We sell pumps, skimmers and fittings to pool shops, and they keep asking for a suction-side automatic pool cleaner to go with them. I need the head: the thing that crawls about on the end of the suction hose and sends dirt to the owner's own filter. Plan on 40,000 a year. It should leave our factory for about 20 dollars, tooling aside. We run our own injection presses, toolroom and assembly benches. Around us are the usual suppliers: sheet metal, castings, springs, machined parts, rubber, extrusions, foam, bar stock and small motors.

It gets 85 to 100 litres a minute at about 0.3 bar of suction, and no cable or battery may go in the water. The hose is ordinary 1.5 inch pool hose, about 12 m of it, with a 38.1 mm cuff bore, and it mustn't wind itself up. The head has to clean floors, rounded corners and the lower walls without scratching a vinyl liner or leaving stains. Leaves, grit and 10 mm pebbles mustn't choke it. With the pump off it should stay standing on its foot under water.

Owners run these six hours a day for a 150-day season, in chlorine and full sun. I'd like the wearing parts to last that season, and the owner to change them at the poolside with bare hands. People will haul the head out by the hose while it's full of water, so allow a 100 N pull there, and give them something to hold. Ready to use, it has to fit in 600 x 460 x 400 mm and weigh no more than 2 kg dry.

**Design reasoning**

## What the pump gives us

At 85 l/min and 0.3 bar the hose delivers 0.00142 m³/s × 30,000 Pa = 43 W. That is plenty to crawl with. The problem is to turn flow into steps using something cheap that lets pebbles through.

The load cases are:
- 100 N pull on the hose
- 0.3 bar across the chamber
- the repeated stopping of the water
- at about six beats a second (an estimate), 6 × 3,600 × 6 × 150 = 19 million beats a season

## Turning flow into steps

| Drive | For | Against |
|---|---|---|
| Turbine, gears and walking feet | Steady, can steer | Blades must clear a 10 mm pebble; gears and bearings run in grit; many pieces against a 20 dollar aim |
| Rigid flapper valve | Few pieces | Hard faces knock and wear; a pebble can jam the flap |
| Soft tube that sucks itself shut | One moving piece, yields to dirt | Its folds fatigue |

The soft diaphragm wins on cost and dirt. Its waist is an eye about 11.2 × 27.6 mm inside, or 222 mm². At 85 l/min the water runs at 0.00142 / 0.000222 = 6.4 m/s, a pressure drop of ½ × 1,000 × 6.4² = 20 kPa. That draws the walls in and lies within the 30 kPa available. At 100 l/min it is ½ × 1,000 × 7.5² = 28 kPa, still just within the 30 kPa. Part of this drop is won back where the bore widens behind the waist, so what the whole head loses has to be measured. Suction reaching the outside of the waist, with the rubber's own spring, opens it again.

A 256 mm tube follows the diaphragm. Each full stop gives ρLQ = 1,000 × 0.256 × 0.00142 = 0.36 N·s.

## How far the tube leans

At 44° the share along the floor is 0.36 × cos 44° = 0.26 N·s. At 60° it falls to 0.18. At 20° the lowest tip of a keel this deep, 157 mm up the axis and 100 mm below it, would reach the floor: 38 + 157 sin 20° − 100 cos 20° = −2 mm. At 44° it clears by 75 mm.

## Holding on without scratching

A rigid skirt would lift off in a rounded corner. A flexible disc, 350 mm across and 3 mm thick, bends into it. Seven slits run from 12 mm keyholes to the rim. Upturned fins carry the edge out to 410 mm and ride over steps. Each kPa of suction inside the floor band presses down with π × 0.155² × 1,000 = 75 N.

The disc turns on a soft foot pad, a 105 mm track in a 106 mm bore. The sole stands on two side runners. Between them, two reliefs about 62 × 7 mm give 870 mm², nearly four times the waist. A gate 14 mm high in the front wall lets the diaphragm and tube out. It also takes in dirt that fits under the disc's hub, which hangs across it 11.8 to 12.8 mm above the floor. A 10 mm pebble has at least 11.8 − 10 = 1.8 mm to spare there; with the hub 3 mm lower, the gap would be 9.8 mm at most. The disc slopes more for it, and nearer the rim a pebble still has to lift it.

## Standing up under water

Most of these plastics weigh little more than water. A 50 × 19.05 × 25.4 mm steel bar (24.2 cm³, 193 g) low in the keel sinks the head. Lead would be smaller, but doesn't belong in a pool. An 84 cm³ foam wedge lies 175 mm behind the foot's centre. Its gross lift of 0.83 N takes 0.15 N·m off the backward tipping.

The shells must flood, since a litre of trapped air lifts 10 N against a wet weight of about 2 N. They have side openings, and a 5 mm air hole near the neck.

## A hose that can't wind up

The collar turns on the chamber's neck with about 0.3 mm of diametral play. Suction pushes it onto a plain washer with about 0.03 MPa × π/4 × 39² = 36 N. At a friction coefficient of 0.1 and 21 mm radius the drag is 0.08 N·m. A ball race would bring grit and corrosion for no gain.

The hand nut above takes an estimated 1 N·m to undo, so swivel drag shouldn't loosen it. Four hooks hold the collar on the chamber. A ring on the collar meets the shells' lip after 0.25 mm, before the hooks take load at 0.4 mm. Lip and ring overlap on 276 mm², so 100 N gives 0.36 MPa.

Above the nut, a bumper ring turns freely and meets a wall about 20 mm before the hose spigot does. Someone will lift a full head by it, so the bead that holds it is steep underneath. At 34° the ring would come off at an estimated 70 N. At 60°, with a friction coefficient of 0.2 (11°), it should hold 70 × tan 71° / tan 45° = 203 N in a straight pull. That makes it harder to take off, but it stays on the connector when the nut is undone. A hand at one side of the rim also tilts the hub, though, and may free it at less.

## What each piece is made of

At 40,000 a year moulds pay for themselves on every shaped piece. Only the bar and the foam are cut from stock.

| Pieces | Material | Process and what it asks |
|---|---|---|
| Left and right shell | ASA, for the sun | Injection, drawn sideways; 2.8 mm nominal wall |
| Neck ring, front and back housing | ASA | Injection, two-plate moulds, no slides |
| Chamber barrel | ABS | Injection; one core, so the seal's seat has no seam |
| Chamber neck | ABS, which cements to the barrel | Injection; split cavity, a core from each end |
| Long tube | ABS | Injection; two cores meet mid-length, so the bore narrows there to 23.3 mm |
| Swivel collar | Acetal, slippery | Injection; split cavity |
| Hose connector | Acetal | Injection; two slides, unscrewing core |
| Locking ring | Acetal | Injection |
| Thrust washer | HDPE | Injection |
| Bumper ring | PP, for its spring fingers | Injection, two-plate |
| Diaphragm | TPE, 45 Shore A | Injection; blown off one core |
| Foot pad | TPU, 90 Shore A | Injection; slides for track and windows |
| Finned disc | TPU, 90 Shore A | Injection through a web in the bore, then routed out |
| Weight | 316 stainless steel | Sawn bar, tumbled |
| Float | Closed-cell foam | Sawn from a bevelled strip |

There are no motors, cables or rolling bearings. Foam and bar are bought as stock.

## Closing it without screws

Screws would add inserts, labour and rust. Sixteen six-sided pins are crushed into round sockets instead, by 0.1 mm at each corner. The neck ring and the two housings close round both shells. Pressing them together takes an estimated 3 kN, so it needs a fixture.

1. Cement the chamber; add the washer and the collar.
2. Lay chamber, float and weight in one shell; press on the other; add the neck ring.
3. Stretch the pad over the flange, then slide the housings together above it.
4. Join diaphragm, locking ring and long tube; push them up through the foot.
5. Screw on the connector, click on the bumper ring, work the disc over the sole.

In service the disc is worked off first. With the hub high enough for pebbles, the sole's lip is 11.8 − 7 = 4.8 mm thick at the reliefs; it yields less than a thin one, so this takes more force. For a new diaphragm, the owner then undoes the nut and pushes the tube down. For a new pad, two tongues are pressed in to part the housings. The gap beside them is only about 7 mm, tight for a fingertip, so each has a tab that hangs 10 mm below the skirt, where a thumb can press it. The tabs end 3 mm above the disc's hub.

## Against the brief

| Target | Verdict |
|---|---|
| 600 × 460 × 400 mm | Met: about 530 × 410 × 360 mm |
| 2 kg dry | Met on the estimate of 1.7 kg; weigh first mouldings |
| 85 to 100 l/min at 0.3 bar | To be tested; the 45 Shore A waist is meant to shut from 76 l/min |
| No cable or battery | Met |
| 38.1 mm cuff | Met: spigot tapers from 38.7 to 37.9 mm |
| Hose doesn't wind up | To be tested; drag about 0.08 N·m |
| Floors, corners, walls | To be tested |
| Leaves, grit, 10 mm pebbles | To be tested. Leaves could lodge in the waist and grit in the swivel. As for pebbles, the open waist (11.2 mm), the tube and the gap under the disc's hub (at least 11.8 mm) pass them, but nearer the rim a pebble still has to lift the soft disc |
| No scratches or stains | To be tested: soft TPU on the floor and no lead, but liner wear is unproven |
| Stands with pump off | To be tested; load estimated 34 mm behind centre, runners reach 50 mm |
| 100 N hose pull | To be tested: a straight pull loads the lip with only 0.36 MPa, but a sideways one also bends collar and neck, and the taper's grip in the cuff is unproven |
| Something to hold | Met: handle through the shells; its opening, about 120 × 35 mm, takes four fingers |
| One season in chlorine and sun | To be tested, above all the diaphragm's folds and the acetal |
| Bare-hand changes | Not met yet: the washer is out of the owner's reach (step 2). To be tested: diaphragm, disc and pad are meant to come off without tools, but the hand forces are unproven |
| 40,000 a year, 20 dollars | Not costed; moulded pieces, one soft valve and no screws serve it, but material, press time and bench time must be priced before release |

I accept some weak spots. The swivel leaks a little pool water inward. On dry ground the head leans back on its disc, and without the disc it only just balances under water.

Two more I can't pass yet. The washer is captive unless the shells are parted, though it wears. The bumper ring's hold is only an estimate, and if it lets go, someone who lifts a full head by it will drop it on a foot.

Three steps hold up the release, and the model below doesn't have the changed neck that the second may call for:

1. Pull the bumper ring off first mouldings, both straight and by one side of its rim. If it doesn't hold well over 100 N either way, steepen its bead further.
2. Ask the buyer whether a worn washer may go back to the factory, if tests show that it lasts the season. Failing either, change the neck so that the owner can take out collar and washer by hand.
3. Price material, press time and bench time against the 20 dollars.

design.py (build123d, millimetres) builds the pieces and their assembly, and ends with product, the parts list, where each made piece names the folder of its shop programs. Its other words: bodies: what moves as one, the first standing still; joins: how the copies of a body hold; joints: a tree, each at 0 in the pose drawn; holds_by: the pair that keeps a setting, or hand, or load; stops: copies that meet at the end of a range; rolls: how it runs on the floor; order: each copy with the way it comes from, and how far; show: about six seconds of the product at work; comes_out: pulls right out; along: threaded on before the wire is fixed; limbs: a latch, tab or flap that bends as part of its piece; yearly: how many are made in a year; spec: the ratings, loads, sizes and flows of such a product; lead: screwed in along its way. Part 1 of 2:

FILE: design.py
"""Head of a suction-side pool cleaner: a diaphragm pulses the water in a leaning tube, and each pulse jolts the finned disc along the floor."""
import functools
import math

from build123d import *


# ---- The tube axis. A station s is measured along it from above the disc's centre, t across it toward the handle, w sideways.
LEAN = 44
AXIS_Z = 38
ALONG = Vector(math.cos(math.radians(LEAN)), 0, math.sin(math.radians(LEAN)))
SIDE = Plane((0, 0, AXIS_Z), x_dir=ALONG, z_dir=(0, -1, 0))  # the shells' frame: x = s, y = t, z = w
UPRIGHT = SIDE.location.inverse()  # the floor's frame as the shells see it
MOUTH_S = -10
INLET_S = -4
TUBE_S = 107
LOCK_S = 112.3
STEP_S = 158
THRUST_S = 262.5
SHOULDER_S = 277.5
NECK_END_S = 288.2
COLLAR_BEAD_S = 289.1
NUT_S = 310
COLLAR_END_S = 321
HUB_S = 326
HOOKS_END_S = 333
BEAD_S = 362.7  # leaves the bumper ring's hub end play over the nut's shoulder, so that it turns freely
TIP_S = 402
DRAFT = 0.6
SLOPE = math.tan(math.radians(DRAFT))

# ---- Shells
WALL = 2.8
HULL = [  # s; top t; crease t, w; valley t, w; widest t, w; flank w; keel t
    (-36, 71, 43, 14, 40, 14.5, 37, 15.5, 14, 2, 12),
    (-10, 79.5, 54, 18, 43.5, 19, 33, 27, 24, -15, 22),
    (10, 84.5, 67, 19.5, 44, 18, 25, 31.5, 28, -28, 25),
    (30, 88, 76, 20, 42, 17, 17, 33.5, 31, -39, 24),
    (50, 90.5, 81, 20, 39, 16.5, 10, 34.5, 33, -49, 21),
    (70, 92.5, 83.5, 20, 35, 16.5, 5, 35, 34.4, -61, 17),
    (90, 93.3, 85, 19.5, 32, 16.5, 2, 35, 34.5, -75, 15),
    (110, 93.3, 85, 19, 30, 16.5, 0, 34.5, 34, -86, 14),
    (130, 92.2, 84, 18.5, 29, 16.5, 0, 34, 33.5, -93.5, 13),
    (150, 89.7, 81.5, 18, 28.5, 16.5, 0, 33.5, 33, -99, 13),
    (170, 86, 77.5, 18, 28, 16.5, 0, 33, 32.5, -100, 13),
    (190, 80.5, 71.5, 18, 28, 16.5, 0, 32.5, 32, -95, 12.5),
    (210, 73, 63.5, 18, 28, 16.5, 0, 32.5, 32, -88, 12),
    (230, 63.5, 53, 18.5, 28, 17.5, 0, 32, 31.5, -81, 11.5),
    (250, 52, 39, 20.5, 25, 21, 0, 31.5, 31, -73, 11),
    (270, 38, 20, 26, 14, 27, -1, 31.3, 30.7, -64.5, 10.5),
    (290, 21, 4, 30.3, 0, 30.6, -6, 31, 30, -55, 10),
]
FEATHERS = [  # upper edge; where its tip curls to; first row of the hollow above it; row by row, how much shorter the keel is and how much fuller the flank
    ([(97, -8), (99, -22), (106, -40), (116, -54), (134, -72), (150, -86), (157.5, -97)], (156, -102), 5,
     (16, 16, 16, 15, 13.5, 10, 3.5, -2, -7), (0.4, 0.6, 0.9, 1.5, 2.3, 3.1, 3.9, 4.7, 5.5)),
    ([(140, -8), (143, -23), (150, -41), (163, -60), (178, -74), (188, -81.5), (196, -87.5)], (194, -93), 8,
     (19, 19, 18, 13.2, 5.3, 0, -5), (0.8, 1, 1.8, 2.7, 3.6, 4.5, 5.4)),
    ([(175, -8), (179, -24), (188, -41), (204, -58), (216, -66), (226, -71), (235.5, -76.5)], (234, -82), 9,
     (22, 22, 21, 18, 11, 5, 1, -4), (0.8, 1, 1.4, 2.2, 3, 3.8, 4.6, 5.4)),
    ([(211, -8), (214, -20), (221, -33), (240, -46.5), (263, -53), (280, -54), (295, -53)], None, 11,
     (20, 19, 16, 11, 4, -5), (0.5, 0.7, 1.3, 2, 2.6, 3.2)),
]
FEATHER_LEAN = 0.14
HANDLE = [  # control points s, t, and how fast the edge rolls away
    (96, 42, 0.014), (99, 32.5, 0.009), (116, 31.7, 0.008), (140, 30.7, 0.008), (170, 30, 0.008), (198, 29.7, 0.008), (217, 29.7, 0.009), (221, 41, 0.015),
    (208, 52.5, 0.02), (186, 62.5, 0.02), (160, 66.5, 0.02), (134, 63.5, 0.02), (110, 53, 0.019),
]
NOSE = [(-10.5, 90), (-11.8, 78), (-13.8, 68), (-18, 55), (-23.5, 45), (-31, 36), (-40, 27)]
SHOULDER = [(262, -80), (280, -63), (285.3, -55), (283, -48), (279, -41), (SHOULDER_S, -30), (SHOULDER_S, -15), (SHOULDER_S, 10), (SHOULDER_S, 50)]
SCOOP_RIM = [(-7, 29), (20, 19.5), (48, 10), (68, 5), (65, -9), (46, -20), (24, -15), (6, 3), (-5, 17)]
SCOOP_FLOOR = [(-2, 25), (20, 17.5), (48, 8.5), (66, 3.5), (62, -5), (47, -11), (27, -4), (10, 8), (-1, 18)]
SCOOP_W = (25.3, 28.5)  # the floor's height at station 0 and at the scoop's rear end
SCOOP_END_S = 64
BEAK = [(-45, 50), (-20, 38.3), (0, 27.5), (17, 18)]  # the ridge that overhangs the waist, from the nose to the scoop
CHIN = [(17, 9), (-2, 12), (-10, 5), (-45, 5)]
WINDOW = [(17.5, 17.3), (61.5, 3.2), (60, -3.5), (47, -7.2), (17.5, 6)]
PANEL, PANEL_W, PANEL_RISE = [(0.5, 22), (0.5, 13.5), (15.5, 11.5), (15.5, 16.8)], 23.9, 0.08  # the sunk flat ahead of the window
VENTS = [
    [(199.5, -3.6), (214.6, -10), (220.5, -3.6)],
    [(217.5, -11.4), (224.6, -13.6), (236.5, -3.6), (227.5, -3.6)],
    [(229, -15.3), (234.8, -18.6), (252.5, -3.6), (243, -3.6)],
]
AIR_HOLE_S, AIR_HOLE_D = 265, 5  # lets the air out of the handle as the head is flooded
BELLY_Z = 44
WAIST = [(-46, 0), (-45.8, 7), (-41, 14.5), (-29, 20.5), (-12, 24.6), (2, 25.2), (16, 25), (34, 23), (48.5, 19), (49.8, 12), (50, 0)]
NECK_RING_D, NECK_RING_TOP_D, NECK_RING_S = 61.6, 58, 277.8

# ---- Inside the shells, under the housings and under the neck ring
FLANGE_FLATS, FLANGE_Z, FLANGE_T, FLANGE_CHAMFER = 118, 31.7, 3.7, 2  # the chamfer leads the foot pad's lip on
FOOT_RIB_X, FOOT_RIB_T, FOOT_RIB_H = range(-32, 17, 8), 2.4, 3
REST_X, REST_T, REST_Y = (-33, -11, 11, 33), 1.6, 34  # ribs on the flange, on which the housings stand
NECK_D, NECK_BORE, NECK_RING_PLAY = 53.6, 49, 0.3
NECK_LIP_D, NECK_LIP_L = 44.4, 2.6  # the collar's upper ring turns under this lip, which takes the pull of the hose
NECK_BARB_D, NECK_BARB_H, NECK_BARB_W = 55.5, 3, 10  # one barb on each shell: the ring goes oval over them
NECK_GRIP = 0.08  # the ring stays sprung on a land under each barb, and clamps the shells together
RIB, GUSSET_L = 1.3, 15
GROOVE_W, GROOVE_RIB, GROOVE_SIDES = 3.08, 1.6, (-28, 30)  # the chamber's flange wedges in the draft of this groove, so that the pulse meets no backlash
BULKHEAD_S, BULKHEAD_T, BULKHEAD_FOOT = 14, 1.8, -26
THROAT_ROOF = [(BULKHEAD_S + BULKHEAD_T, 25), (-32, 41), (-32, 39.3), (BULKHEAD_S, 23.8)]
LIP_S, LIP_INSET, LIP_T, LIP_H, LIP_PLAY = (13, 247), 1.3, 1.1, 2, 0.15  # the left shell's lip lies in a rebate of the right one, along the crown and round the handle
PINS = {  # the socket's diameter, the pin's length and bore: where they stand
    (5.2, 9, 2.8): [(2, 64), (60, 81), (120, 80.5), (180, 73.5), (240, 45), (-7, 44), (85, 37), (232, 28), (268, -40), (186, -60), (150, -66), (100, -64)],
    (3.2, 5, 0): [(31, -27.3), (141, -88.5), (176, -83), (213, -73.5)],
}
SOCKET_WALL, PIN_CRUSH = 1.6, 0.1  # six-sided pins in round sockets: the corners are crushed by so much, and the flats leave room for errors of pitch
# Under water the head weighs 2 N. The weight lies low in the keel just behind the foot and the float high at the hose's end, so that this load falls inside the sole.
FLOAT_L, FLOAT_DEPTH, FLOAT_W, FLOAT_AT, FLOAT_TURN = 88, 32, (15, 45), (211, -36.8), 2  # a wedge that fills the keel under the chamber's neck
FLOAT_RIB_PITCH, FLOAT_STOP_W, FLOAT_SQUEEZE = 40, 20, 0.4
WEIGHT_SIZE, WEIGHT_AT, WEIGHT_RIB_PITCH = (50, 19.05, 25.4), (88, -37.5), 18  # 3/4 x 1 inch bar
WEIGHT_CRUSH, WEIGHT_PLAY, STOP_L, STOP_W = 0.1, 0.6, 20, 12  # the cradle's edges are crushed on the bar; a T-shaped stop at each end takes its blow in a fall

# ---- Chamber and the swivel's bearing
CHAMBER_WALL = 2.4
INLET_D, BARREL_D, BARREL_TOP_D, STEP_D, PIPE_D, PIPE_BORE = 42, 50, 51.8, 53, 37.6, 34
INLET_LIP_D, INLET_LIP_L = 35.8, 2  # the diaphragm's ribs snap in behind this lip; a push on the long tube forces them out again
FLARE_S, BARREL_S, PIPE_S = 32, 66, 204
SOCKET_L = 8
THRUST_D, THRUST_T, WASHER_D, WASHER_T, WASHER_BORE = 52, 3, 47, 2, 40.6
COLLAR_S = THRUST_S + WASHER_T
LUG_W, LUG_R = 4, 30  # keys the chamber in the shells
JOURNAL_D, JOURNAL_TOP_D, JOURNAL_PLAY = 39.1, 37.9, 0.32
HOOKS, HOOK_W, HOOK_L, HOOK_D = 4, 13, 36, 40.4

# ---- Collar and hose connector
SLEEVE_D, GRIP_D, COLLAR_BEAD_D = 43.4, 45, 52.4
COLLAR_RING_D, COLLAR_RING_W, COLLAR_RING_PITCH, COLLAR_PLAY = 48.2, 2.2, 5, 0.25  # two rings in the shells' neck
GRIP_RIBS, GRIP_RIB_AXIS = 8, 18.2
GRIP_RIB = [(4, 1), (5.9, 5), (5.7, 11), (4.2, 19)]  # a drop that points to the nut: radius, and height over the bead
THREAD_D, THREAD_PITCH, THREAD_TURNS, THREAD_START = 44, 2.5, 3, 1.6  # moulded trapezoidal thread, right-hand
THREAD_DEPTH, THREAD_CREST, THREAD_FLANK, THREAD_PLAY = 1, 0.55, 0.65, 0.25  # the flank's run for each mm of depth, the play a side
NUT_DEPTH, NUT_L = COLLAR_END_S + 0.6 - NUT_S, 13
NUT_PRELOAD = 0.04  # the hand draws the nut's mouth so far into the collar's shoulder
NUT_D, NUT_RIB_D, NUT_RIBS, NUT_FLANGE_D = 48, 49.8, 12, 51.4
SEAT_D, SEAT_L, SHANK_D, BEAD_D = 45.4, 7, 39.6, 42.4  # under the bumper ring's hub, which is pushed on over the beads' ramps and held by the upper one's steep underside
SPIGOT_D, SPIGOT_TIP_D, SPIGOT_BORE = 38.7, 37.9, 33.8

# ---- Diaphragm and long tube
DIAPHRAGM_L, DIAPHRAGM_WALL, MOUTH_D, MOUTH_BORE = 133, 2.6, 42, 31.2
WAIST_ROWS = [(20, 16.8, 1), (34, 15.4, 1.05), (50, 12, 1.3), (66, 9.1, 1.5), (78, 8.5, 1.5), (90, 11, 1.35), (101, 15, 1.08), (110, 16.6, 1)]  # height, half the depth across the flats, and how pointed the folds are: an eye shuts with less strain than an oval
WAIST_HALF_WIDTH, FOLD_FIN_R, FOLD_FIN_T = 16.7, 18.4, 3
SEAL_RIBS, SEAL_PITCH, SEAL_D, SEAL_ROOT_D = 4, 3, 38.6, 35.6
STIFFENERS, STIFFENER_PITCH, STIFFENER_T = 5, 4.8, 2.2
CUFF_D, CUFF_GROOVE_D, CUFF_BORE = 34.6, 32.2, 27.1
PINCH_Z, PINCH_W, PINCH_ROOT, PINCH_ANGLE = (34, 82), 10, 14, 6  # the part of each wall that the flow draws in
LOCK_D, LOCK_BORE, LOCK_L = 35.2, 32.3, 5
TUBE_D, TUBE_BORE, TUBE_L, TUBE_RIDGE_D = 28.5, 25.7, 256, 32
BAND_Z, BAND_GROOVES, BAND_PITCH = 194, 12, 3

# ---- Bumper ring; heights from the hub's lower end
RING_D, RIM_W, RIM_Z, RIM_H = 281, 11, -14.5, 6.5
HUB_D, HUB_TOP_D, HUB_BORE, HUB_H, HUB_LIP_D = 52, 49.8, 46.4, 35, 41.1
HUB_FINGERS, HUB_SLOT, HUB_BLEND, PLATE_D, PLATE_Z, PLATE_T = 12, 1.5, 2, 72, 16, 3
DOME = [(20, PLATE_Z), (50, 14.6), (74, 10.6), (90, 6.2), (106, 0.4), (120, -5.2), (134, -10.6)]
SPOKES = 3
SPOKE = [(20, -15), (70, -9), (88, 15), (132, 18), (128, 32), (77, 32), (63, 12), (20, 15)]
SPOKE_RIB, SPOKE_RIB_Z, SPOKE_FILLET = [(25, 0), (68, 1), (82, 23), (96, 23.5)], 4, 12
RING_TURN = -11

# ---- Foot
PAD_D, PAD_BORE, SOLE_D, SOLE_FLATS, SOLE_H = 105, 99, 124, 117, 11.8  # bore and sole; a 10 mm pebble passes under the disc's hub, which rests on the sole
RUNNER_R = (54, 59.5)  # the sole stands on a runner at each side
RELIEF_W, RELIEF_H = 64, 7  # water and dirt get in between the runners at the front and the rear
GATE_W, GATE_Z = 31, 14  # a gap in the front wall takes the largest dirt in, and lets the diaphragm and its tube out
TRAY_FLATS, TRAY_Z, TRAY_TOP_Z = 124, 29.5, 37.2
TRAY_LIP_FLATS, TRAY_CHAMFER = 113, 1.1
BLOCK_W, BLOCK_Y, BLOCK_Z = 22, 59.5, 16.8
PAD_WINDOW_Y, PAD_WINDOW_Z, STRUT_Y, STRUT_W = 45, (17, 27.5), 21, 4.8
BAR_SIZE, BAR_Z = (16, 1.8), (19.4, 22.9)
COVER_D, COVER_WALL, COVER_RIM_Z, COVER_EDGE_Z, COVER_TOP_Z = 154, 2.2, 30.3, 39.6, 43.6
COVER_GAP = 0.1  # the two housings close round the shells' waist and keep it shut
COVER_EDGE_R = 3.6
COVER_SEAM = [(-6, 12), (13, 46), (42, 76)]
COVER_FOOT_Z = TRAY_TOP_Z + 0.3  # they slide in over the fitted foot pad
PLATEAU = [(36, -18), (70, -27), (74, -13), (65, -11), (65, 11), (74, 13), (70, 27), (36, 18)]
DRAIN_X, DRAIN_SIZE = 58, (3.5, 12)  # slot in the back housing
CLIP_Y, CLIP_T, CLIP_X, CLIP_Z, CLIP_BARB = 63.5, 1.6, (40, 15, 9), (30.8, 36.6), 0.9  # root, barb, tip
CLIP_TAB_X, CLIP_TAB_Z = (11, 23), 20  # a tab for the thumb, from under the skirt to just above the disc

# ---- Disc
SECTORS, DISC_TURN = 7, -77
DISC_D, DISC_BORE, DISC_T = 350, 106, 3
DISC_HUB_D, DISC_HUB_Z = 130, (12.2, 16.2)
LAND_R = (152, 168)  # the band that lies on the floor
DISH = [(45, 15.5), (68, 15.5), (LAND_R[0], DISC_T), (LAND_R[1], DISC_T), (180, 5)]
RIDGE = [(72, 15.5, 3, -0.8), (78, 16, 5.5, 2.6), (90, 17.5, 7, 5), (108, 20, 7, 4.8), (128, 24, 6, 3.8), (148, 30, 5.5, 2.6), (162, 35, 4.5, 1.4), (170, 38.5, 3.5, -0.6)]  # out, aside, half width, height
COMB_FINS, COMB_PITCH, COMB_ROOT, SINGLE_ROOT = 7, 3.6, 156, 145
FIN_T, FIN_TIP_T = 3, 2.2
FIN_BACK = [(175, 12.5), (188, 16.5), (196, 22.5), (200.7, 27.3)]
FIN_BELLY = [(204.8, 24.8), (200.5, 15.5), (190.5, 7.5), (174, 2.2)]
KEYHOLE_R, KEYHOLE_D, SLIT_W, SLIT_TURN = 95, 12, 1.2, 1.1
INNER_HOLE_R, INNER_HOLE_D = 73, 11
EDGE_HOLE_AT, EDGE_HOLE_D = (160, 14.5), 5
HORSESHOE_R, HORSESHOE_SIZE, HORSESHOE_W, HORSESHOE_H = 143, (22, 12), 3, 2.2
CRESCENT_R, CRESCENT = 215, [(49.5, 2.2), (47.5, 4.6), (38, 5.8)]  # the rim's raised lip at each single fin: its centre, then radius and height
UNDER_RIB_TURNS, UNDER_RIB_R, UNDER_RIB_H = (-3, 3, 18.7, 22.2, 29.2, 32.7), (102, 145), 0.6

BASE = (Align.CENTER, Align.CENTER, Align.MIN)


def on_axis(s):
    """The place of a round piece whose own z starts at station s."""
    return Pos(0, 0, AXIS_Z) * Rot(0, 90 - LEAN, 0) * Pos(0, 0, s)


def shifted(points, by, closed=False):
    """A polygon's corners, moved to the left of its sides by one distance or by one each."""
    corners = [Vector(*tuple(p)[:2]) for p in points]
    ring = [corners[-1], *corners, corners[0]] if closed else [corners[0] * 2 - corners[1], *corners, corners[-1] * 2 - corners[-2]]
    moved = []
    for a, p, b, d in zip(ring, corners, ring[2:], by if isinstance(by, list) else [by] * len(corners)):
        u, v = (p - a).normalized(), (b - p).normalized()
        moved.append((p.X - (u.Y + v.Y) * d / (1 + u.dot(v)), p.Y + (u.X + v.X) * d / (1 + u.dot(v))))
    return moved


def fair(points):
    """A smooth curve inside its control polygon."""
    spans = len(points) - 3
    return Edge.make_bspline(points, [0] * 3 + list(range(spans + 1)) + [spans] * 3, 3)


def fair_loop(points):
    """The same, closed."""
    return Wire([Edge.make_bspline(points, range(len(points) + 1), 3, periodic=True)])


def closed(edges, *corners):
    """Curves, closed by straight lines through some corners."""
    return Wire([*edges, *Wire.make_polygon([edges[-1] @ 1, *corners, edges[0] @ 0], close=False).edges()])


def turned(profile):
    """A polygon of (radius, height), revolved about z."""
    with BuildPart() as part:
        with BuildSketch(Plane.XZ):
            Polygon(*profile)
        revolve(axis=Axis.Z)
    return part.part


def tapered(points, low, high, grow):
    """A prism over an anticlockwise polygon that is wider by grow all round at its high end."""
    return Solid.make_loft([Wire.make_polygon([(*p, z) for p in shifted(points, -by, True)]) for z, by in ((low, 0), (high, grow))], ruled=True)


# ---------------------------------------------------------------- the shells' skin
def frame(row, short=0, swell=0):
    """Control points (t, w) of half a section: crown, crease, valley, shoulder, flank, bilge and keel."""
    _, top, crease, crease_w, valley, valley_w, widest, widest_w, flank_w, keel, bilge_w = row
    keel, bilge_w, flank_w = keel + short, bilge_w - 0.16 * short, flank_w + swell
    flank, bilge = widest - min(12, (widest - keel) / 4), keel + 10

    def mix(a, b, share):
        return a + (b - a) * share

    return [
        (top + 0.1, -2), (top - 0.3, 0.48 * crease_w), (min(mix(crease, top, 0.6), crease + 5), crease_w - 4.6), (crease, crease_w),
        (mix(crease, valley, 0.5), mix(crease_w, valley_w, 0.65)), (valley, valley_w), (mix(valley, widest, 0.27), mix(valley_w, widest_w, 0.6)),
        (mix(valley, widest, 0.65), widest_w), (mix(widest, flank, 0.25), widest_w + swell), (flank, flank_w),
        (mix(flank, bilge, 0.4), mix(flank_w, bilge_w, 0.28)), (bilge, bilge_w), (keel + 0.4, 0.65 * bilge_w), (keel - 0.1, -2),
    ]


def sections(rows, frames, wall):
    """The frames at their stations, set in by a wall that is measured square to the skin."""
    for k, row in enumerate(rows):
        a, b = max(k - 1, 0), min(k + 1, len(rows) - 1)
        inward = [(Vector(*q) - Vector(*p)).normalized() for p, q in zip(frames[k], shifted(frames[k], 1))]
        slopes = [(Vector(*q) - Vector(*p)).dot(way) / (rows[b][0] - rows[a][0]) for p, q, way in zip(frames[a], frames[b], inward)]
        yield [(row[0], t, w) for t, w in shifted(frames[k], [wall * math.hypot(1, slope) for slope in slopes])]


def feather_hollow(edge, tip, first, shorts, swells, wall):
    """What is carved from the flank above one feather's edge."""
    rows = HULL[first:first + len(shorts)]
    frames = [frame(*each) for each in zip(rows, shorts, swells)]
    below = Solid.make_loft([closed([fair([*p[3:-1], (*p[-1][:2], -3)])], (*p[3][:2], -3)) for p in sections(rows, frames, wall)])
    step = [Edge.make_spline(shifted(edge, -wall))]
    if tip and not wall:
        step.append(Edge.make_tangent_arc(step[0] @ 1, step[0] % 1, tip))
    above = Face(closed(step, ((step[-1] @ 1).X, -115), (310, -115), (310, edge[0][1])))
    way = Vector(-FEATHER_LEAN, 0, 1)
    span = Solid.make_box(rows[-1][0] - rows[0][0] - 2, 200, 100, Plane((rows[0][0] + 1, -150, -10)))
    return (Solid.extrude(above.translate(way * -2.5), way * 45) & span) - below


def handle_opening(wall):
    def outline(w):
        away = [-(wall * math.hypot(1, 2 * roll * w) + 0.04 * w + roll * w * abs(w)) for _, _, roll in HANDLE]
        return fair_loop([(*p, w) for p in shifted(HANDLE, away, True)])

    return Solid.make_loft([outline(w) for w in (-4, 6, 16, 26, 36)])


def end_cut(line, wall, lean, beyond):
    """All that lies beyond the nose or the shoulder."""
    points = shifted(line, wall)
    face = Face(closed([Edge.make_spline(points)], (beyond, points[-1][1]), (beyond, points[0][1])))
    way = Vector(lean, 0, 1)
    return Solid.extrude(face.translate(way * -5), way * 50)


def scoop(wall):
    """The low side opening's funnel."""
    rise = (SCOOP_W[1] - SCOOP_W[0]) / SCOOP_END_S
    floor = fair_loop([(s, t, SCOOP_W[0] + rise * s - wall) for s, t in shifted(SCOOP_FLOOR, 0.8 * wall, True)])
    rim = fair_loop([(s, t, SCOOP_W[0] + rise * s + 8.5 - wall / 2) for s, t in shifted(SCOOP_RIM, 1.1 * wall, True)])
    return Solid.make_loft([floor, rim], ruled=True)


def slab(z, lean, thickness):
    """A level slab under the shells whose top face, at z on the parting plane, rises by lean to the side."""
    corners = [(-90, 10, z - 10 * lean), (-90, -70, z + 70 * lean), (-90, -70, z - thickness), (-90, 10, z - thickness)]
    return UPRIGHT * Solid.extrude(Face(Wire.make_polygon(corners)), (260, 0, 0))


def waist(wall, low, high, past=2):
    """The upright neck between hull and flange."""
    points = [(x, -w, low) for x, w in shifted(WAIST, -wall)]
    line = fair([(points[0][0], past, low), *points[1:-1], (points[-1][0], past, low)])
    return UPRIGHT * Solid.extrude(Face(closed([line])), (0, 0, high - low))


def chin(wall):
    """The hollow under the beak, nearly down to the waist."""
    outline = shifted([*BEAK, *CHIN], wall, True)
    face = Face(closed([Edge.make_spline(outline[:len(BEAK)])], *outline[len(BEAK):]))
    way = Vector(0.02, 0.03, 1)
    return Solid.extrude(face.translate(way * -4), way * 45) - waist(wall - 0.8, 5, 90, 6)


def skin(wall):
    """Half the hull with handle, feathers and scoop; with a wall, the room inside it."""
    with BuildPart() as part:
        add(Solid.make_loft([closed([fair(p[:4]), fair(p[3:])]) for p in sections(HULL, [frame(row) for row in HULL], wall)]))
        for feather in FEATHERS:
            add(feather_hollow(*feather, wall), mode=Mode.SUBTRACT)
        add(handle_opening(wall), mode=Mode.SUBTRACT)
        add(end_cut(NOSE, wall, 0.12, -60), mode=Mode.SUBTRACT)
        add(end_cut(SHOULDER, wall, -0.015, 320), mode=Mode.SUBTRACT)
        add(slab(BELLY_Z + wall, SLOPE, 80), mode=Mode.SUBTRACT)
        add(scoop(wall), mode=Mode.SUBTRACT)
        add(chin(wall), mode=Mode.SUBTRACT)
    return part.part


def flange():
    """Half of the eight-sided plate that the foot pad grips, with the ribs under it and the housings' rests on top."""
    half = FLANGE_FLATS / 2
    corner = half * math.tan(math.radians(22.5))
    outline = [(-half, 0), (-half + 0.4, -corner), (-corner, -half), (corner, -half), (half - 0.4, -corner), (half, 0)]
    whole = [*outline, *((x, -y) for x, y in reversed(outline[1:-1]))]
    top, rest = FLANGE_Z + FLANGE_T, COVER_FOOT_Z - 0.05
    with BuildPart() as part:
        with BuildSketch(Plane.XY.offset(FLANGE_Z)):
            Polygon(*outline)
        extrude(amount=FLANGE_T)
        add(tapered(shifted(whole, FLANGE_CHAMFER + 1, True), FLANGE_Z - 1, top + 1, FLANGE_T + 2), mode=Mode.INTERSECT)
        with BuildSketch(Plane.YZ):
            Polygon((0, FLANGE_Z), (0, top), (-70, top - 70 * SLOPE), (-70, FLANGE_Z + 70 * SLOPE))
        extrude(amount=70, both=True, mode=Mode.INTERSECT)
        for x in FOOT_RIB_X:
            with BuildSketch(Plane.XZ):
                with Locations((x, FLANGE_Z + 1.5)):
                    Rectangle(FOOT_RIB_T, FOOT_RIB_H + 1.5, align=(Align.CENTER, Align.MAX))
            extrude(amount=math.sqrt((PAD_BORE / 2 - 2) ** 2 - x ** 2), taper=DRAFT)
        with BuildSketch(Plane.XZ.offset(REST_Y / 2)):
            with Locations(*((x, rest) for x in REST_X)):
                Rectangle(REST_T, rest - top + 1.5, align=(Align.CENTER, Align.MAX))
        extrude(amount=REST_Y / 2, taper=DRAFT)
    return UPRIGHT * part.part


def along_s(profile):
    """A polygon of (radius, station), revolved about the tube axis in the shells' frame."""
    return Rot(0, 90, 0) * turned(profile)


def shell_outside():
    barb, r, land = NECK_END_S - NECK_BARB_H, NECK_D / 2, (NECK_D + NECK_RING_PLAY + NECK_GRIP) / 2
    with BuildPart() as part:
        add(along_s([(0, barb - 5), (r - 0.5, barb - 5), (land + 0.04, barb - 4), (land, barb + 0.1), (NECK_BARB_D / 2, barb + 0.1), (NECK_BARB_D / 2, barb + 0.8), (r - 0.5, NECK_END_S - 0.1), (0, NECK_END_S - 0.1)]))
        Box(2 * TIP_S, NECK_BARB_W, 2 * NECK_D, mode=Mode.INTERSECT)
        add(skin(0))
        add(waist(0, FLANGE_Z + 1.5, BELLY_Z + 1.5))
        add(flange())
        floor = Face(Wire.make_polygon([(s, t, PANEL_W + PANEL_RISE * s) for s, t in PANEL]))
        add(Solid.extrude(floor, (0, 0, 2.5)), mode=Mode.SUBTRACT)
        add(along_s([(0, SHOULDER_S - 2), (r, SHOULDER_S - 2), (r, NECK_END_S - 0.5), (r - 0.3, NECK_END_S - 0.1), (0, NECK_END_S + 0.3)]))
        split(bisect_by=Plane.XY, keep=Keep.TOP)
    return part.part


@functools.cache
def shell_face():
    """The outside with its three vents and the window in the scoop."""
    with BuildPart() as part:
        add(shell_outside())
        add(shell_windows(), mode=Mode.SUBTRACT)
    return part.part


def shell_windows():
    with BuildPart() as part:
        for outline, low, radius in [*((vent, 25, 0.8) for vent in VENTS), (WINDOW, 21.5, 1.5)]:
            with BuildSketch(Plane.XY.offset(low)) as opening:
                Polygon(*outline)
                fillet(opening.vertices(), radius)
            extrude(amount=37 - low, taper=-1.5)
    return part.part


@functools.cache
def shell_mouths():
    """Openings on the seam: the throat through the flange, the seat of the chamber's inlet, the neck's bore and the air hole."""
    ahead = Solid.make_box(100, 200, 60, Plane((BULKHEAD_S - 100, -100, -10))).rotate(Axis((BULKHEAD_S, 0, -3), (0, 1, 0)), -DRAFT)
    seat, lip = INLET_D / 2 + (BULKHEAD_S - INLET_S) * SLOPE + 0.15, NECK_END_S - NECK_LIP_L
    crown = next(a[1] + (b[1] - a[1]) * (AIR_HOLE_S - a[0]) / (b[0] - a[0]) for a, b in zip(HULL, HULL[1:]) if b[0] > AIR_HOLE_S)
    with BuildPart() as part:
        add(waist(WALL, FLANGE_Z - 8, BELLY_Z + WALL + 1) & ahead)
        add(along_s([(0, BULKHEAD_S - 2), (seat, BULKHEAD_S - 2), (seat, BULKHEAD_S + 5), (0, BULKHEAD_S + 5)]))
        add(along_s([(0, SHOULDER_S - 6), (NECK_BORE / 2, SHOULDER_S - 6), (NECK_BORE / 2, lip), (NECK_LIP_D / 2, lip), (NECK_LIP_D / 2, NECK_END_S + 5), (0, NECK_END_S + 5)]))
        with Locations(Plane((AIR_HOLE_S, crown, 0), z_dir=(0.6, 0.8, 0))):
            Cylinder(AIR_HOLE_D / 2, 9)
    return part.part


def float_section(squeeze=0):
    """Across the float: depth, then width; narrow toward the keel."""
    narrow, wide = (w / 2 - squeeze for w in FLOAT_W)
    return [(-FLOAT_DEPTH / 2, -narrow), (FLOAT_DEPTH / 2, -wide), (FLOAT_DEPTH / 2, wide), (-FLOAT_DEPTH / 2, narrow)]


def float_wedge(length, squeeze=0):
    with BuildPart() as part:
        with BuildSketch(Plane.YZ):
            Polygon(*float_section(squeeze))
        extrude(amount=length / 2, both=True)
    return part.part


def shell_ribs():
    """Bulkhead and roof of the throat, the chamber's groove, cradles for float and weight, and gussets under the crown."""
    groove = THRUST_S - THRUST_T + GROOVE_W / 2
    lower, upper = (groove + way * (GROOVE_W + GROOVE_RIB) / 2 for way in (-1, 1))
    keel, crown = GROOVE_SIDES
    length, depth, width = WEIGHT_SIZE
    with BuildPart() as part:
        with BuildSketch(Plane.XY.offset(-3)):
            Polygon((BULKHEAD_S, BULKHEAD_FOOT), (BULKHEAD_S + BULKHEAD_T, BULKHEAD_FOOT), *THROAT_ROOF)
            with Locations((lower, (keel + crown) / 2), (upper, (keel + crown) / 2)):
                Rectangle(GROOVE_RIB, crown - keel + RIB)
            with Locations((groove, crown), (groove, keel)):
                Rectangle(upper - lower, RIB)
            with Locations(*((s, top) for s, top, *_ in HULL[2:14])):
                Rectangle(RIB, GUSSET_L)
            with Locations(Location(FLOAT_AT, FLOAT_TURN)):
                with GridLocations(FLOAT_RIB_PITCH, 0, 2, 1):
                    Rectangle(RIB, FLOAT_DEPTH - 6)
                with GridLocations(FLOAT_L + RIB, 0, 2, 1), Locations((0, -5)):
                    Rectangle(RIB, FLOAT_STOP_W)
            with Locations(WEIGHT_AT):
                with GridLocations(WEIGHT_RIB_PITCH, 0, 3, 1), Locations((0, -2)):
                    Rectangle(RIB, depth + 17)
                with GridLocations(length + WEIGHT_PLAY + RIB, 0, 2, 1), Locations((0, 2)):
                    Rectangle(RIB, STOP_W)
                with GridLocations(length + WEIGHT_PLAY + STOP_L, 0, 2, 1), Locations((0, 3)):
                    Rectangle(STOP_L, RIB)
        extrude(amount=40, taper=-DRAFT)
        add(along_s([(0, BARREL_S), (BARREL_TOP_D / 2, BARREL_S), (BARREL_TOP_D / 2, STEP_S), (0, STEP_S)]), mode=Mode.SUBTRACT)
        add(along_s([(0, lower - 2), (PIPE_D / 2 + 0.15, lower - 2), (PIPE_D / 2 + 0.15, groove), (WASHER_D / 2 + 0.3, groove), (WASHER_D / 2 + 0.3, upper + 2), (0, upper + 2)]), mode=Mode.SUBTRACT)
        with Locations((groove, keel, 0)):
            Box(8, 12, LUG_W + 0.3, mode=Mode.SUBTRACT)
        with Locations(Location(FLOAT_AT, FLOAT_TURN)):
            add(float_wedge(FLOAT_RIB_PITCH + 10, FLOAT_SQUEEZE), mode=Mode.SUBTRACT)
        with BuildSketch(Plane.XY.offset(width / 2 + 0.1)):
            with Locations(WEIGHT_AT):
                Rectangle(length - 8, depth - 2 * WEIGHT_CRUSH)
        extrude(amount=-width, taper=-DRAFT, mode=Mode.SUBTRACT)
    return part.part


@functools.cache
def shell_room():
    """The inside of a shell, less its ribs."""
    with BuildPart() as part:
        add(skin(WALL))
        add(waist(WALL, FLANGE_Z, BELLY_Z + WALL + 1) - slab(FLANGE_Z + 3, SLOPE, 10))
        add(shell_ribs(), mode=Mode.SUBTRACT)
    return part.part


def pin_bore(length, bore, z):
    """Radius and height of a point on the hole that cores out a pin; it steps down in the post."""
    return max(bore / 2 - (length + z) * SLOPE, 0), z


def shell_bosses(sockets):
    """Sockets in the right shell, posts under the pins of the left one."""
    bosses, high = [], 26
    for (d, length, bore), places in PINS.items():
        hole = d / 2
        outer = hole + (SOCKET_WALL if sockets else 3 * PIN_CRUSH)
        inside = [(hole - high * SLOPE, high), (hole, 0.5), (hole + 0.6, -0.1), (hole + 0.6, -3)] if sockets else [pin_bore(length, bore - 0.2, z) for z in (high, -3)]
        boss = turned([(outer, -3), (outer + high * SLOPE, high), *inside])
        bosses += [Pos(place) * boss for place in places]
    return bosses


def shell_pins():
    """Six-sided pins with a tapered point."""
    pins = []
    for (d, length, bore), places in PINS.items():
        corner = d / 2 + PIN_CRUSH
        with BuildPart() as pin:
            with BuildSketch():
                RegularPolygon(corner, 6)
            extrude(amount=-length, taper=DRAFT)
            add(turned([pin_bore(length, bore, -length), (corner - 0.7, -length), (corner + 0.1, 1.6 - length), (corner + 0.1, 1), pin_bore(length, bore, 1)]), mode=Mode.INTERSECT)
        pins += [Pos(place) * pin.part for place in places]
    return pins


def seam_strips(near, far, low, high, past=0):
    """A strip along the crown and one round the handle's opening, from near to far under the skin."""
    crown = [(s, top) for s, top, *_ in HULL[1:16]]
    with BuildPart() as part:
        with BuildSketch(Plane.XY.offset(low)):
            with BuildLine():
                outer, inner = (Spline(*shifted(crown, -inset)) for inset in (near, far))
                Line(outer @ 0, inner @ 0)
                Line(outer @ 1, inner @ 1)
            make_face()
            with Locations((LIP_S[0] - past, 0)):
                Rectangle(LIP_S[1] - LIP_S[0] + 2 * past, 200, align=(Align.MIN, Align.CENTER), mode=Mode.INTERSECT)
            add(Face(fair_loop(shifted(HANDLE, -far, True)), [fair_loop(shifted(HANDLE, -near, True))]))
        extrude(amount=high - low, dir=(0, 0, 1))
    return part.part


def shell_lip():
    return seam_strips(LIP_INSET, LIP_INSET + LIP_T, -LIP_H, 0.3)


def shell_rebate():
    return seam_strips(LIP_INSET - LIP_PLAY, WALL + 0.9, -0.5, LIP_H + 0.2, 0.5)


@functools.cache
def shell_wall():
    """A shell's outside with all its openings."""
    with BuildPart() as part:
        add(shell_face())
        add(shell_mouths(), mode=Mode.SUBTRACT)
    return part.part


def make_right_shell():
    with BuildPart() as part:
        add(shell_wall())
        add(shell_room() - shell_bosses(True), mode=Mode.SUBTRACT)
        add(shell_rebate(), mode=Mode.SUBTRACT)
    return part.part


def make_left_shell():
    with BuildPart() as part:
        add(shell_wall())
        add(shell_room() - shell_bosses(False), mode=Mode.SUBTRACT)
        add([*shell_pins(), shell_lip()])
        mirror(about=Plane.XY, mode=Mode.REPLACE)
    return part.part


def make_neck_ring():
    """Snaps over the barb on each shell's neck."""
    height, catch = NECK_END_S + 0.1 - NECK_RING_S, NECK_END_S - NECK_BARB_H - NECK_RING_S
    bore = (NECK_D + NECK_RING_PLAY) / 2
    with BuildPart() as part:
        with BuildSketch(Plane.XZ):
            with BuildLine():
                wall = Polyline((NECK_RING_TOP_D / 2, height), (NECK_BARB_D / 2 + 0.2, height), (NECK_BARB_D / 2 + 0.15, catch), (bore, catch), (bore + 0.07, 1.6), (bore + 0.9, 0), (NECK_RING_D / 2, 0))
                TangentArc(wall @ 1, wall @ 0, tangent=(-0.04, 1))
            make_face()
        revolve(axis=Axis.Z)
    return part.part


def make_float():
    return float_wedge(FLOAT_L)


def make_weight():
    with BuildPart() as part:
        Box(*WEIGHT_SIZE)
    return part.part


# ---------------------------------------------------------------- chamber and swivel
def barrel_outside():
    flare, barrel, top = FLARE_S - INLET_S, BARREL_S - INLET_S, STEP_S - INLET_S
    return [(INLET_D / 2, 0), (INLET_D / 2 + flare * SLOPE, flare), (BARREL_D / 2 - 0.4, barrel), (BARREL_D / 2, barrel + 0.2), (BARREL_TOP_D / 2, top)]


def barrel_bore():
    inlet, flare, _, barrel, top = [(r - CHAMBER_WALL, z) for r, z in barrel_outside()]
    lip = INLET_LIP_D / 2
    return [(lip + 0.6, 0), (lip, 0.8), (lip, INLET_LIP_L), (inlet[0], INLET_LIP_L), flare, barrel, top]


def make_chamber_barrel():
    """Origin at the inlet, where the diaphragm's ribs seal behind a lip."""
    with BuildPart() as part:
        with BuildSketch(Plane.XZ):
            Polygon(*barrel_outside(), *reversed(barrel_bore()))
        revolve(axis=Axis.Z)
    return part.part


def neck_bore():
    """Radius and height up the chamber neck's bore."""
    pipe, top = PIPE_S - STEP_S, HOOKS_END_S - STEP_S
    narrowest = PIPE_BORE / 2 - (top - HOOK_L - pipe) * SLOPE
    return [(21.3, -SOCKET_L), (19.8, 3), (PIPE_BORE / 2, pipe), (narrowest, top - HOOK_L), (narrowest + HOOK_L * SLOPE, top)]


def hook_gaps(over=0):
    """The four gaps between the hooks."""
    top = HOOKS_END_S - STEP_S
    with BuildPart() as part:
        with BuildSketch(Plane.XY.offset(top - HOOK_L)):
            with PolarLocations(0, HOOKS):
                Polygon((HOOK_W / 2 ** 0.5 + 2, -2), (21, HOOK_W / 2 ** 0.5 - 21), (21, 21 - HOOK_W / 2 ** 0.5), (HOOK_W / 2 ** 0.5 + 2, 2))
        extrude(amount=HOOK_L + 1 + over, taper=-DRAFT)
    return part.part


def hook_pads():
    """A rib at the root of each hook centres the long tube; suction passes between the ribs to the chamber."""
    root = HOOKS_END_S - HOOK_L - STEP_S
    with BuildPart() as part:
        with BuildSketch(Plane.XZ):
            Polygon((17, root + 8), (TUBE_D / 2 + 0.25, root + 3), (TUBE_D / 2 + 0.15, root), (17, root - 8))
        extrude(amount=1, both=True)
    return [Rot(0, 0, 45 + 360 / HOOKS * k) * part.part for k in range(HOOKS)]


def make_chamber_neck():
    """Origin at the step. Its spigot is cemented into the barrel; the collar turns on its top, under four hooks."""
    pipe, thrust, catch, top = PIPE_S - STEP_S, THRUST_S - STEP_S, COLLAR_END_S + 0.4 - STEP_S, HOOKS_END_S - STEP_S
    spigot, under = BARREL_TOP_D / 2 - CHAMBER_WALL - 0.06, thrust - THRUST_T
    with BuildPart() as part:
        with BuildSketch(Plane.XZ):
            Polygon((spigot - 0.6, -SOCKET_L), (spigot - 0.08, 1 - SOCKET_L), (spigot, 0), (STEP_D / 2, 0.1), (STEP_D / 2, 2.4), (22, 2.8), (PIPE_D / 2, pipe),
                    (PIPE_D / 2, under - 1), (THRUST_D / 2, under - 1), (THRUST_D / 2, thrust - 0.25), (JOURNAL_D / 2, thrust),
                    (JOURNAL_TOP_D / 2, catch), (HOOK_D / 2, catch), (HOOK_D / 2, catch + 2), (JOURNAL_TOP_D / 2 - 0.5, top), *reversed(neck_bore()))
        revolve(axis=Axis.Z)
        with BuildSketch(Plane.YZ):  # the flange's underside has the draft of the shells' groove
            Polygon((0, under), (THRUST_D, under + THRUST_D * SLOPE), (THRUST_D, under - 2), (-THRUST_D, under - 2), (-THRUST_D, under + THRUST_D * SLOPE))
        beside_pipe = extrude(amount=THRUST_D, both=True, mode=Mode.PRIVATE) - turned([(0, pipe), (PIPE_D / 2, pipe), (PIPE_D / 2, thrust), (0, thrust)])
        add(beside_pipe, mode=Mode.SUBTRACT)
        with Locations((THRUST_D / 2 - 1, 0, under + 0.3)):
            Box(LUG_R - THRUST_D / 2 + 1, LUG_W, THRUST_T - 0.7, align=(Align.MIN, Align.CENTER, Align.MIN))
        add(hook_gaps(), mode=Mode.SUBTRACT)
        add(hook_pads())
    return part.part


def make_thrust_washer():
    with BuildPart() as part:
        with BuildSketch():
            Circle(WASHER_D / 2)
            Circle(WASHER_BORE / 2, mode=Mode.SUBTRACT)
        extrude(amount=WASHER_T)
    return part.part


def collar_bore():
    bottom, top = (JOURNAL_D + JOURNAL_PLAY) / 2, (JOURNAL_TOP_D + JOURNAL_PLAY) / 2
    return [(bottom + 0.5, 0), (bottom, 0.8), (top, COLLAR_END_S - COLLAR_S)]


def thread(crest, way, start, turns):
    """A helical ridge that begins on the x axis at the height start; way is 1 on a shaft and -1 in a bore."""
    deep = THREAD_DEPTH + 0.3
    foot = THREAD_CREST / 2 + THREAD_FLANK * deep
    with BuildPart() as part:
        with BuildLine():
            Helix(THREAD_PITCH, THREAD_PITCH, crest, center=(0, 0, start))
        with BuildSketch(Plane.XZ):
            Polygon((crest, start - way * THREAD_CREST / 2), (crest, start + way * THREAD_CREST / 2), (crest - way * deep, start + way * foot), (crest - way * deep, start - way * foot))
        sweep(is_frenet=True)
    return [Pos(0, 0, k * THREAD_PITCH) * part.part for k in range(turns)]


def grip_rib():
    """One of the drop-shaped ribs by which the collar is held while the nut is turned."""
    with BuildPart() as part:
        with BuildSketch(Plane.XZ):
            with BuildLine():
                flank = Spline(*GRIP_RIB)
                Polyline(flank @ 1, (0, GRIP_RIB[-1][1]), (0, GRIP_RIB[0][1]), flank @ 0)
            make_face()
        revolve(axis=Axis.Z)
    return Rot(0, 0, 180) * part.part


def make_swivel_collar():
    """Origin at the face that runs on the thrust washer."""
    bead, nut, top = COLLAR_BEAD_S - COLLAR_S, NUT_S - COLLAR_S, COLLAR_END_S - COLLAR_S
    root, sleeve, ring = THREAD_D / 2 - THREAD_DEPTH, SLEEVE_D / 2, COLLAR_RING_D / 2
    under_lip = NECK_END_S - NECK_LIP_L - COLLAR_PLAY - COLLAR_S
    rings = [(r, under_lip - k * COLLAR_RING_PITCH + z) for k in (1, 0) for r, z in ((sleeve, -COLLAR_RING_W), (ring, 0.3 - COLLAR_RING_W), (ring, -0.05), (sleeve, 0))]
    with BuildPart() as part:
        with BuildSketch(Plane.XZ):
            with BuildLine():
                grip = ThreePointArc((GRIP_D / 2 + 1.2, bead + 3), (GRIP_D / 2, (bead + nut) / 2), (NUT_D / 2 - 0.2, nut - 1.8))
                Polyline(grip @ 1, (NUT_D / 2 - 0.2, nut + NUT_PRELOAD), (THREAD_D / 2, nut + NUT_PRELOAD), (root, nut + 0.2), (root, top - 0.3), (root - 0.3, top), (0, top), (0, 0),
                         (sleeve, 0), *rings, (sleeve, bead - 0.2), (COLLAR_BEAD_D / 2, bead), (COLLAR_BEAD_D / 2, bead + 1.8), grip @ 0)
            make_face()
        revolve(axis=Axis.Z)
        with Locations((0, 0, bead)), PolarLocations(GRIP_RIB_AXIS, GRIP_RIBS):
            add(grip_rib())
        add(turned([(0, 0), *collar_bore(), (0, top)]), mode=Mode.SUBTRACT)
        add(thread(THREAD_D / 2, 1, nut + THREAD_START, THREAD_TURNS))
    return part.part


def connector_bore():
    root, bead, top = THREAD_D / 2 + THREAD_PLAY, BEAD_S - NUT_S, TIP_S - NUT_S
    return [(root + 0.45, 0), (root + 0.06, 0.4), (root - 0.16, NUT_DEPTH), (HOOK_D / 2 + 0.6, NUT_DEPTH + 0.6), (HOOK_D / 2 + 0.2, HUB_S + SEAT_L - 1 - NUT_S),
            (SHANK_D / 2 - 2.2, 36), (SPIGOT_BORE / 2, bead + 3), (SPIGOT_BORE / 2 + 0.35, top)]


def nut_thread():
    """The nut's ridge begins half a turn after the collar's; drawn tight, it bears against that one's lower flank. It runs on into the nut's floor, so that the mould's core can unscrew."""
    below = THREAD_CREST + THREAD_FLANK * (THREAD_DEPTH - THREAD_PLAY) + 0.01
    return [Rot(0, 0, 180) * turn for turn in thread(THREAD_D / 2 + THREAD_PLAY - THREAD_DEPTH, -1, THREAD_START + THREAD_PITCH / 2 - below, THREAD_TURNS + 2)]


def make_hose_connector():
    """Hand nut, seat for the bumper ring and hose spigot in one; origin at the nut's mouth."""
    seat, bead, top = HUB_S - NUT_S, BEAD_S - NUT_S, TIP_S - NUT_S
    with BuildPart() as part:
        with BuildSketch(Plane.XZ):
            Polygon((NUT_D / 2, 0), (NUT_D / 2 + 0.25, NUT_L), (NUT_FLANGE_D / 2, NUT_L), (NUT_FLANGE_D / 2, seat - 0.8), (NUT_FLANGE_D / 2 - 0.8, seat - 0.1), (SEAT_D / 2, seat),
                    (SEAT_D / 2, seat + SEAT_L), (SHANK_D / 2, 37), (SHANK_D / 2, bead - 8.6), (BEAD_D / 2, bead - 6.5), (BEAD_D / 2, bead - 5.5), (SHANK_D / 2, bead - 3.4),
                    (SHANK_D / 2, bead - 1.4), (BEAD_D / 2, bead - 0.6), (BEAD_D / 2, bead + 1), (SPIGOT_D / 2, bead + 3.6), (SPIGOT_TIP_D / 2, top - 1), (SPIGOT_TIP_D / 2 - 0.5, top),
                    *reversed(connector_bore()))
        revolve(axis=Axis.Z)
        add(nut_thread())
        with BuildSketch(Plane.XY.offset(NUT_L + 0.5)):
            with PolarLocations(NUT_RIB_D / 2 - 1, NUT_RIBS):
                Rectangle(2, 2.6)
        extrude(amount=-NUT_L, taper=1)
    return part.part

# ---------------------------------------------------------------- diaphragm and long tube
def diaphragm_waist(wall):
    with BuildPart() as part:
        for z, depth, pointed in WAIST_ROWS:
            with BuildSketch(Plane.XY.offset(z)):
                with BuildLine():
                    a, b = WAIST_HALF_WIDTH - wall, depth - wall
                    circle = [(math.cos(k * math.pi / 8), math.sin(k * math.pi / 8)) for k in range(16)]
                    Spline(*((b * x * abs(x) ** (pointed - 1), a * y) for x, y in circle), periodic=True)
                make_face()
        loft()
    return part.part


def diaphragm_bore():
    """The way of the water, from the mouth to the cuff."""
    low, high = WAIST_ROWS[0][0], WAIST_ROWS[-1][0]
    with BuildPart() as part:
        add(diaphragm_waist(DIAPHRAGM_WALL + 0.3))
        add(turned([(0, 0), (MOUTH_BORE / 2, 0), (14.5, 1.5), (14.2, low + 0.5), (0, low + 0.5)]))
        add(turned([(0, high - 0.5), (CUFF_BORE / 2, high - 0.5), (CUFF_BORE / 2 + 0.1, DIAPHRAGM_L - 1), (CUFF_BORE / 2 + 0.8, DIAPHRAGM_L), (0, DIAPHRAGM_L)]))
    return part.part


def diaphragm_outside():
    flange, low, high, lock = INLET_S - MOUTH_S, WAIST_ROWS[0][0], WAIST_ROWS[-1][0], LOCK_S - MOUTH_S
    root = SEAL_ROOT_D / 2
    ribs = [(r, flange + INLET_LIP_L + k * SEAL_PITCH + z) for k in range(SEAL_RIBS) for r, z in ((root, 0.05), (SEAL_D / 2, 0.25), (SEAL_D / 2, 0.9), (root, 2.1))]
    with BuildPart() as part:
        with BuildSketch(Plane.YZ):
            with Locations((0, high - 13)), GridLocations(STIFFENER_PITCH, 0, STIFFENERS, 1):
                SlotOverall(28, STIFFENER_T, rotation=90)
        extrude(amount=20, both=True)
        Cylinder(WAIST_HALF_WIDTH - 0.6, DIAPHRAGM_L, align=BASE, mode=Mode.INTERSECT)
        add(diaphragm_waist(0))
        with BuildSketch(Plane.YZ):
            Polygon((15, 30), (FOLD_FIN_R, 48), (FOLD_FIN_R, high - 12), (15.5, high + 3), (-15.5, high + 3), (-FOLD_FIN_R, high - 12), (-FOLD_FIN_R, 48), (-15, 30))
        extrude(amount=FOLD_FIN_T / 2, both=True)
        add(turned([(0, 0), (17, 0), (MOUTH_D / 2, flange - 2), (MOUTH_D / 2, flange), (root, flange), *ribs, (root, low + 1), (0, low + 1)]))
        add(turned([(0, high - 1), (CUFF_D / 2 - 0.3, high - 1), (CUFF_D / 2, high + 1), (CUFF_D / 2, lock - 0.2), (CUFF_GROOVE_D / 2, lock - 0.1), (CUFF_GROOVE_D / 2, lock + LOCK_L + 0.1),
                    (CUFF_D / 2, lock + LOCK_L + 0.2), (CUFF_D / 2, DIAPHRAGM_L - 2.5), (CUFF_GROOVE_D / 2, DIAPHRAGM_L), (0, DIAPHRAGM_L)]))
    return part.part


def make_diaphragm():
    """Origin at the mouth. The flat waist closes along x."""
    with BuildPart() as part:
        add(diaphragm_outside())
        add(diaphragm_bore(), mode=Mode.SUBTRACT)
    return part.part


def make_locking_ring():
    with BuildPart() as part:
        with BuildSketch(Plane.XZ):
            Polygon((LOCK_BORE / 2 + 0.4, 0), (LOCK_D / 2, 0), (LOCK_D / 2 - 0.06, LOCK_L), (LOCK_BORE / 2, LOCK_L), (LOCK_BORE / 2 + 0.05, 0.5))
        revolve(axis=Axis.Z)
    return part.part


def tube_bore():
    return [(TUBE_BORE / 2, 0), (TUBE_BORE / 2 - TUBE_L / 2 * SLOPE * 0.9, TUBE_L / 2), (TUBE_BORE / 2, TUBE_L)]


def make_long_tube():
    """Origin at the barbed end, which lies in the diaphragm's cuff."""
    r, ridge = TUBE_D / 2, MOUTH_S + DIAPHRAGM_L - TUBE_S
    band = [(r - deep, BAND_Z + k * BAND_PITCH + z) for k in range(BAND_GROOVES) for deep, z in ((0, 0), (0.3, 0.5), (0, 1))]
    with BuildPart() as part:
        with BuildSketch(Plane.XZ):
            Polygon((r - 0.4, 0), (r + 0.5, 3), (r, 3.3), (r, ridge), (TUBE_RIDGE_D / 2, ridge), (TUBE_RIDGE_D / 2, ridge + 1.5), (r, ridge + 3), *band, (r, TUBE_L - 1), (r - 0.4, TUBE_L), *reversed(tube_bore()))
        revolve(axis=Axis.Z)
    return part.part


# ---------------------------------------------------------------- bumper ring
def hub_bore():
    return [(HUB_BORE / 2 + 0.6, 0), (HUB_BORE / 2, 0.8), (HUB_BORE / 2 - 0.5, HUB_H - 5.5), (HUB_LIP_D / 2 + 0.05, HUB_H - 2), (HUB_LIP_D / 2, HUB_H)]


def under_dome(drop):
    """All that lies under the spokes' top face, lowered by drop."""
    with BuildPart() as part:
        with BuildSketch(Plane.XZ):
            with BuildLine():
                dome = Spline(*((r, z - drop) for r, z in DOME))
                Polyline(dome @ 1, (DOME[-1][0], RIM_Z - 5), (DOME[0][0], RIM_Z - 5), dome @ 0)
            make_face()
        revolve(axis=Axis.Z)
    return part.part


def make_bumper_ring():
    """Origin at the hub's lower end."""
    outer, inner = RING_D / 2, RING_D / 2 - RIM_W
    with BuildPart() as part:
        with BuildSketch(Plane.XY.offset(RIM_Z)) as wheel:
            Circle(inner + 2.5)
            Circle(inner + 0.8, mode=Mode.SUBTRACT)
            Circle(PLATE_D / 2)
            with PolarLocations(0, SPOKES):
                Polygon(*SPOKE)
            Circle(inner + 2, mode=Mode.INTERSECT)
            fillet([v for v in wheel.vertices() if len([e for e in wheel.edges().filter_by(GeomType.LINE) if v in e.vertices()])], SPOKE_FILLET)
        extrude(amount=HUB_H)
        add(under_dome(0), mode=Mode.INTERSECT)
        add(under_dome(PLATE_T), mode=Mode.SUBTRACT)
        rib = tapered([*shifted(SPOKE_RIB, -0.8), *reversed(shifted(SPOKE_RIB, 0.8))], SPOKE_RIB_Z, PLATE_Z, 0.15) & under_dome(PLATE_T / 2)
        with PolarLocations(0, SPOKES):
            add(rib)
        with BuildSketch(Plane.XZ):
            with BuildLine():
                crown = Spline((inner, RIM_Z + 3.8), (inner + 3.6, RIM_Z + RIM_H), (outer - 2.6, RIM_Z + 5), (outer, RIM_Z), tangents=((0.05, 1), (0.05, -1)))
                groove = Spline((outer - 2.6, RIM_Z), (inner + 4.8, RIM_Z + 4.2), (inner + 2.8, RIM_Z), tangents=((-0.1, 1), (-0.1, -1)))
                Line(crown @ 1, groove @ 0)
                Polyline(groove @ 1, (inner + 0.3, RIM_Z), crown @ 0)
            make_face()
            with BuildLine():
                fingers = HUB_D / 2 - 0.5
                blend = TangentArc((fingers, PLATE_Z + HUB_BLEND), (fingers + HUB_BLEND, PLATE_Z - 0.4), tangent=(0.04, -1))
                tip = TangentArc((HUB_TOP_D / 2, HUB_H - 2), (HUB_TOP_D / 2 - 2, HUB_H), tangent=(-0.04, 1))
                Line(blend @ 0, tip @ 0)
                Polyline(tip @ 1, *reversed(hub_bore()), (HUB_D / 2 - 0.3, 0), (HUB_D / 2, PLATE_Z - 1.5), blend @ 1)
            make_face()
        revolve(axis=Axis.Z)
        add(turned([(0, 0), *hub_bore(), (0, HUB_H)]), mode=Mode.SUBTRACT)
        with BuildSketch(Plane.XY.offset(PLATE_Z + 2.5)):
            with PolarLocations(HUB_BORE / 2, HUB_FINGERS, 8):
                Rectangle(9, HUB_SLOT)
        extrude(amount=HUB_H, taper=-DRAFT, mode=Mode.SUBTRACT)
    return part.part


# ---------------------------------------------------------------- foot
def cover(wall, plateau):
    """The low dome over the foot, set in by wall."""
    r = COVER_D / 2 - wall
    with BuildPart() as part:
        with BuildSketch(Plane.XZ) as section:
            with BuildLine():
                top = Spline((10, COVER_TOP_Z - wall), (45, COVER_TOP_Z - 1.3 - wall), (r - 0.4, COVER_EDGE_Z - wall))
                Polyline(top @ 1, (r, COVER_RIM_Z - wall), (0, COVER_RIM_Z - wall), (0, COVER_TOP_Z - wall), top @ 0)
            make_face()
            fillet(section.vertices().sort_by_distance((r, COVER_EDGE_Z))[0], COVER_EDGE_R - wall)
        revolve(axis=Axis.Z)
        if plateau:
            add(tapered(shifted(PLATEAU, wall, True), COVER_EDGE_Z - 2 - wall, COVER_TOP_Z + 0.2 - wall, -0.8))
    return part.part


def round_waist(gap, low, high, grow):
    """The shells' waist with a gap all round, wider by grow at its high end."""
    def outline(by, z):
        half = shifted(WAIST, by)
        return Wire([fair([(half[0][0], 0, z), *((x, way * w, z) for x, w in half[1:-1]), (half[-1][0], 0, z)]) for way in (1, -1)])

    return Solid.make_loft([outline(gap, low), outline(gap + grow, high)], ruled=True)


def behind_seam(gap, low=25, high=50, grow=0):
    """All that lies behind the seam between the two housings."""
    def outline(by, z):
        near = [(x + by, y, z) for x, y in COVER_SEAM]
        far = [(x, -y, z) for x, y, _ in reversed(near)]
        return closed([Edge.make_three_point_arc(*far), Edge.make_line(far[-1], near[0]), Edge.make_three_point_arc(*near)], (90, near[-1][1], z), (90, far[0][1], z))

    return Solid.make_loft([outline(gap, low), outline(gap + grow, high)], ruled=True)


def housing(plateau):
    """Dome, skirt and the lip that stands on the flange's ribs beside the waist."""
    with BuildPart() as part:
        add(cover(0, plateau))
        add(cover(COVER_WALL, plateau) - round_waist(COVER_GAP + 1.5, COVER_FOOT_Z, COVER_TOP_Z, 0.15), mode=Mode.SUBTRACT)
        add(round_waist(COVER_GAP + 0.15, COVER_FOOT_Z - 1, COVER_TOP_Z + 2, -0.15), mode=Mode.SUBTRACT)
    return part.part


def make_front_housing():
    """A rib inside each end of the skirt takes the back housing's barb."""
    near = CLIP_Y + CLIP_T + 0.2
    with BuildPart() as part:
        with BuildSketch(Plane.XY.offset(CLIP_Z[0])):
            with Locations((CLIP_X[1] + 0.15, near)):
                Rectangle(1.4, COVER_D / 2 - near, align=(Align.MIN, Align.MIN))
        extrude(amount=COVER_EDGE_Z - CLIP_Z[0], taper=-DRAFT)
        mirror(about=Plane.XZ)
        add(cover(COVER_WALL / 2, False), mode=Mode.INTERSECT)
        add(housing(False))
        add(behind_seam(-0.4, grow=0.35), mode=Mode.SUBTRACT)
    return part.part
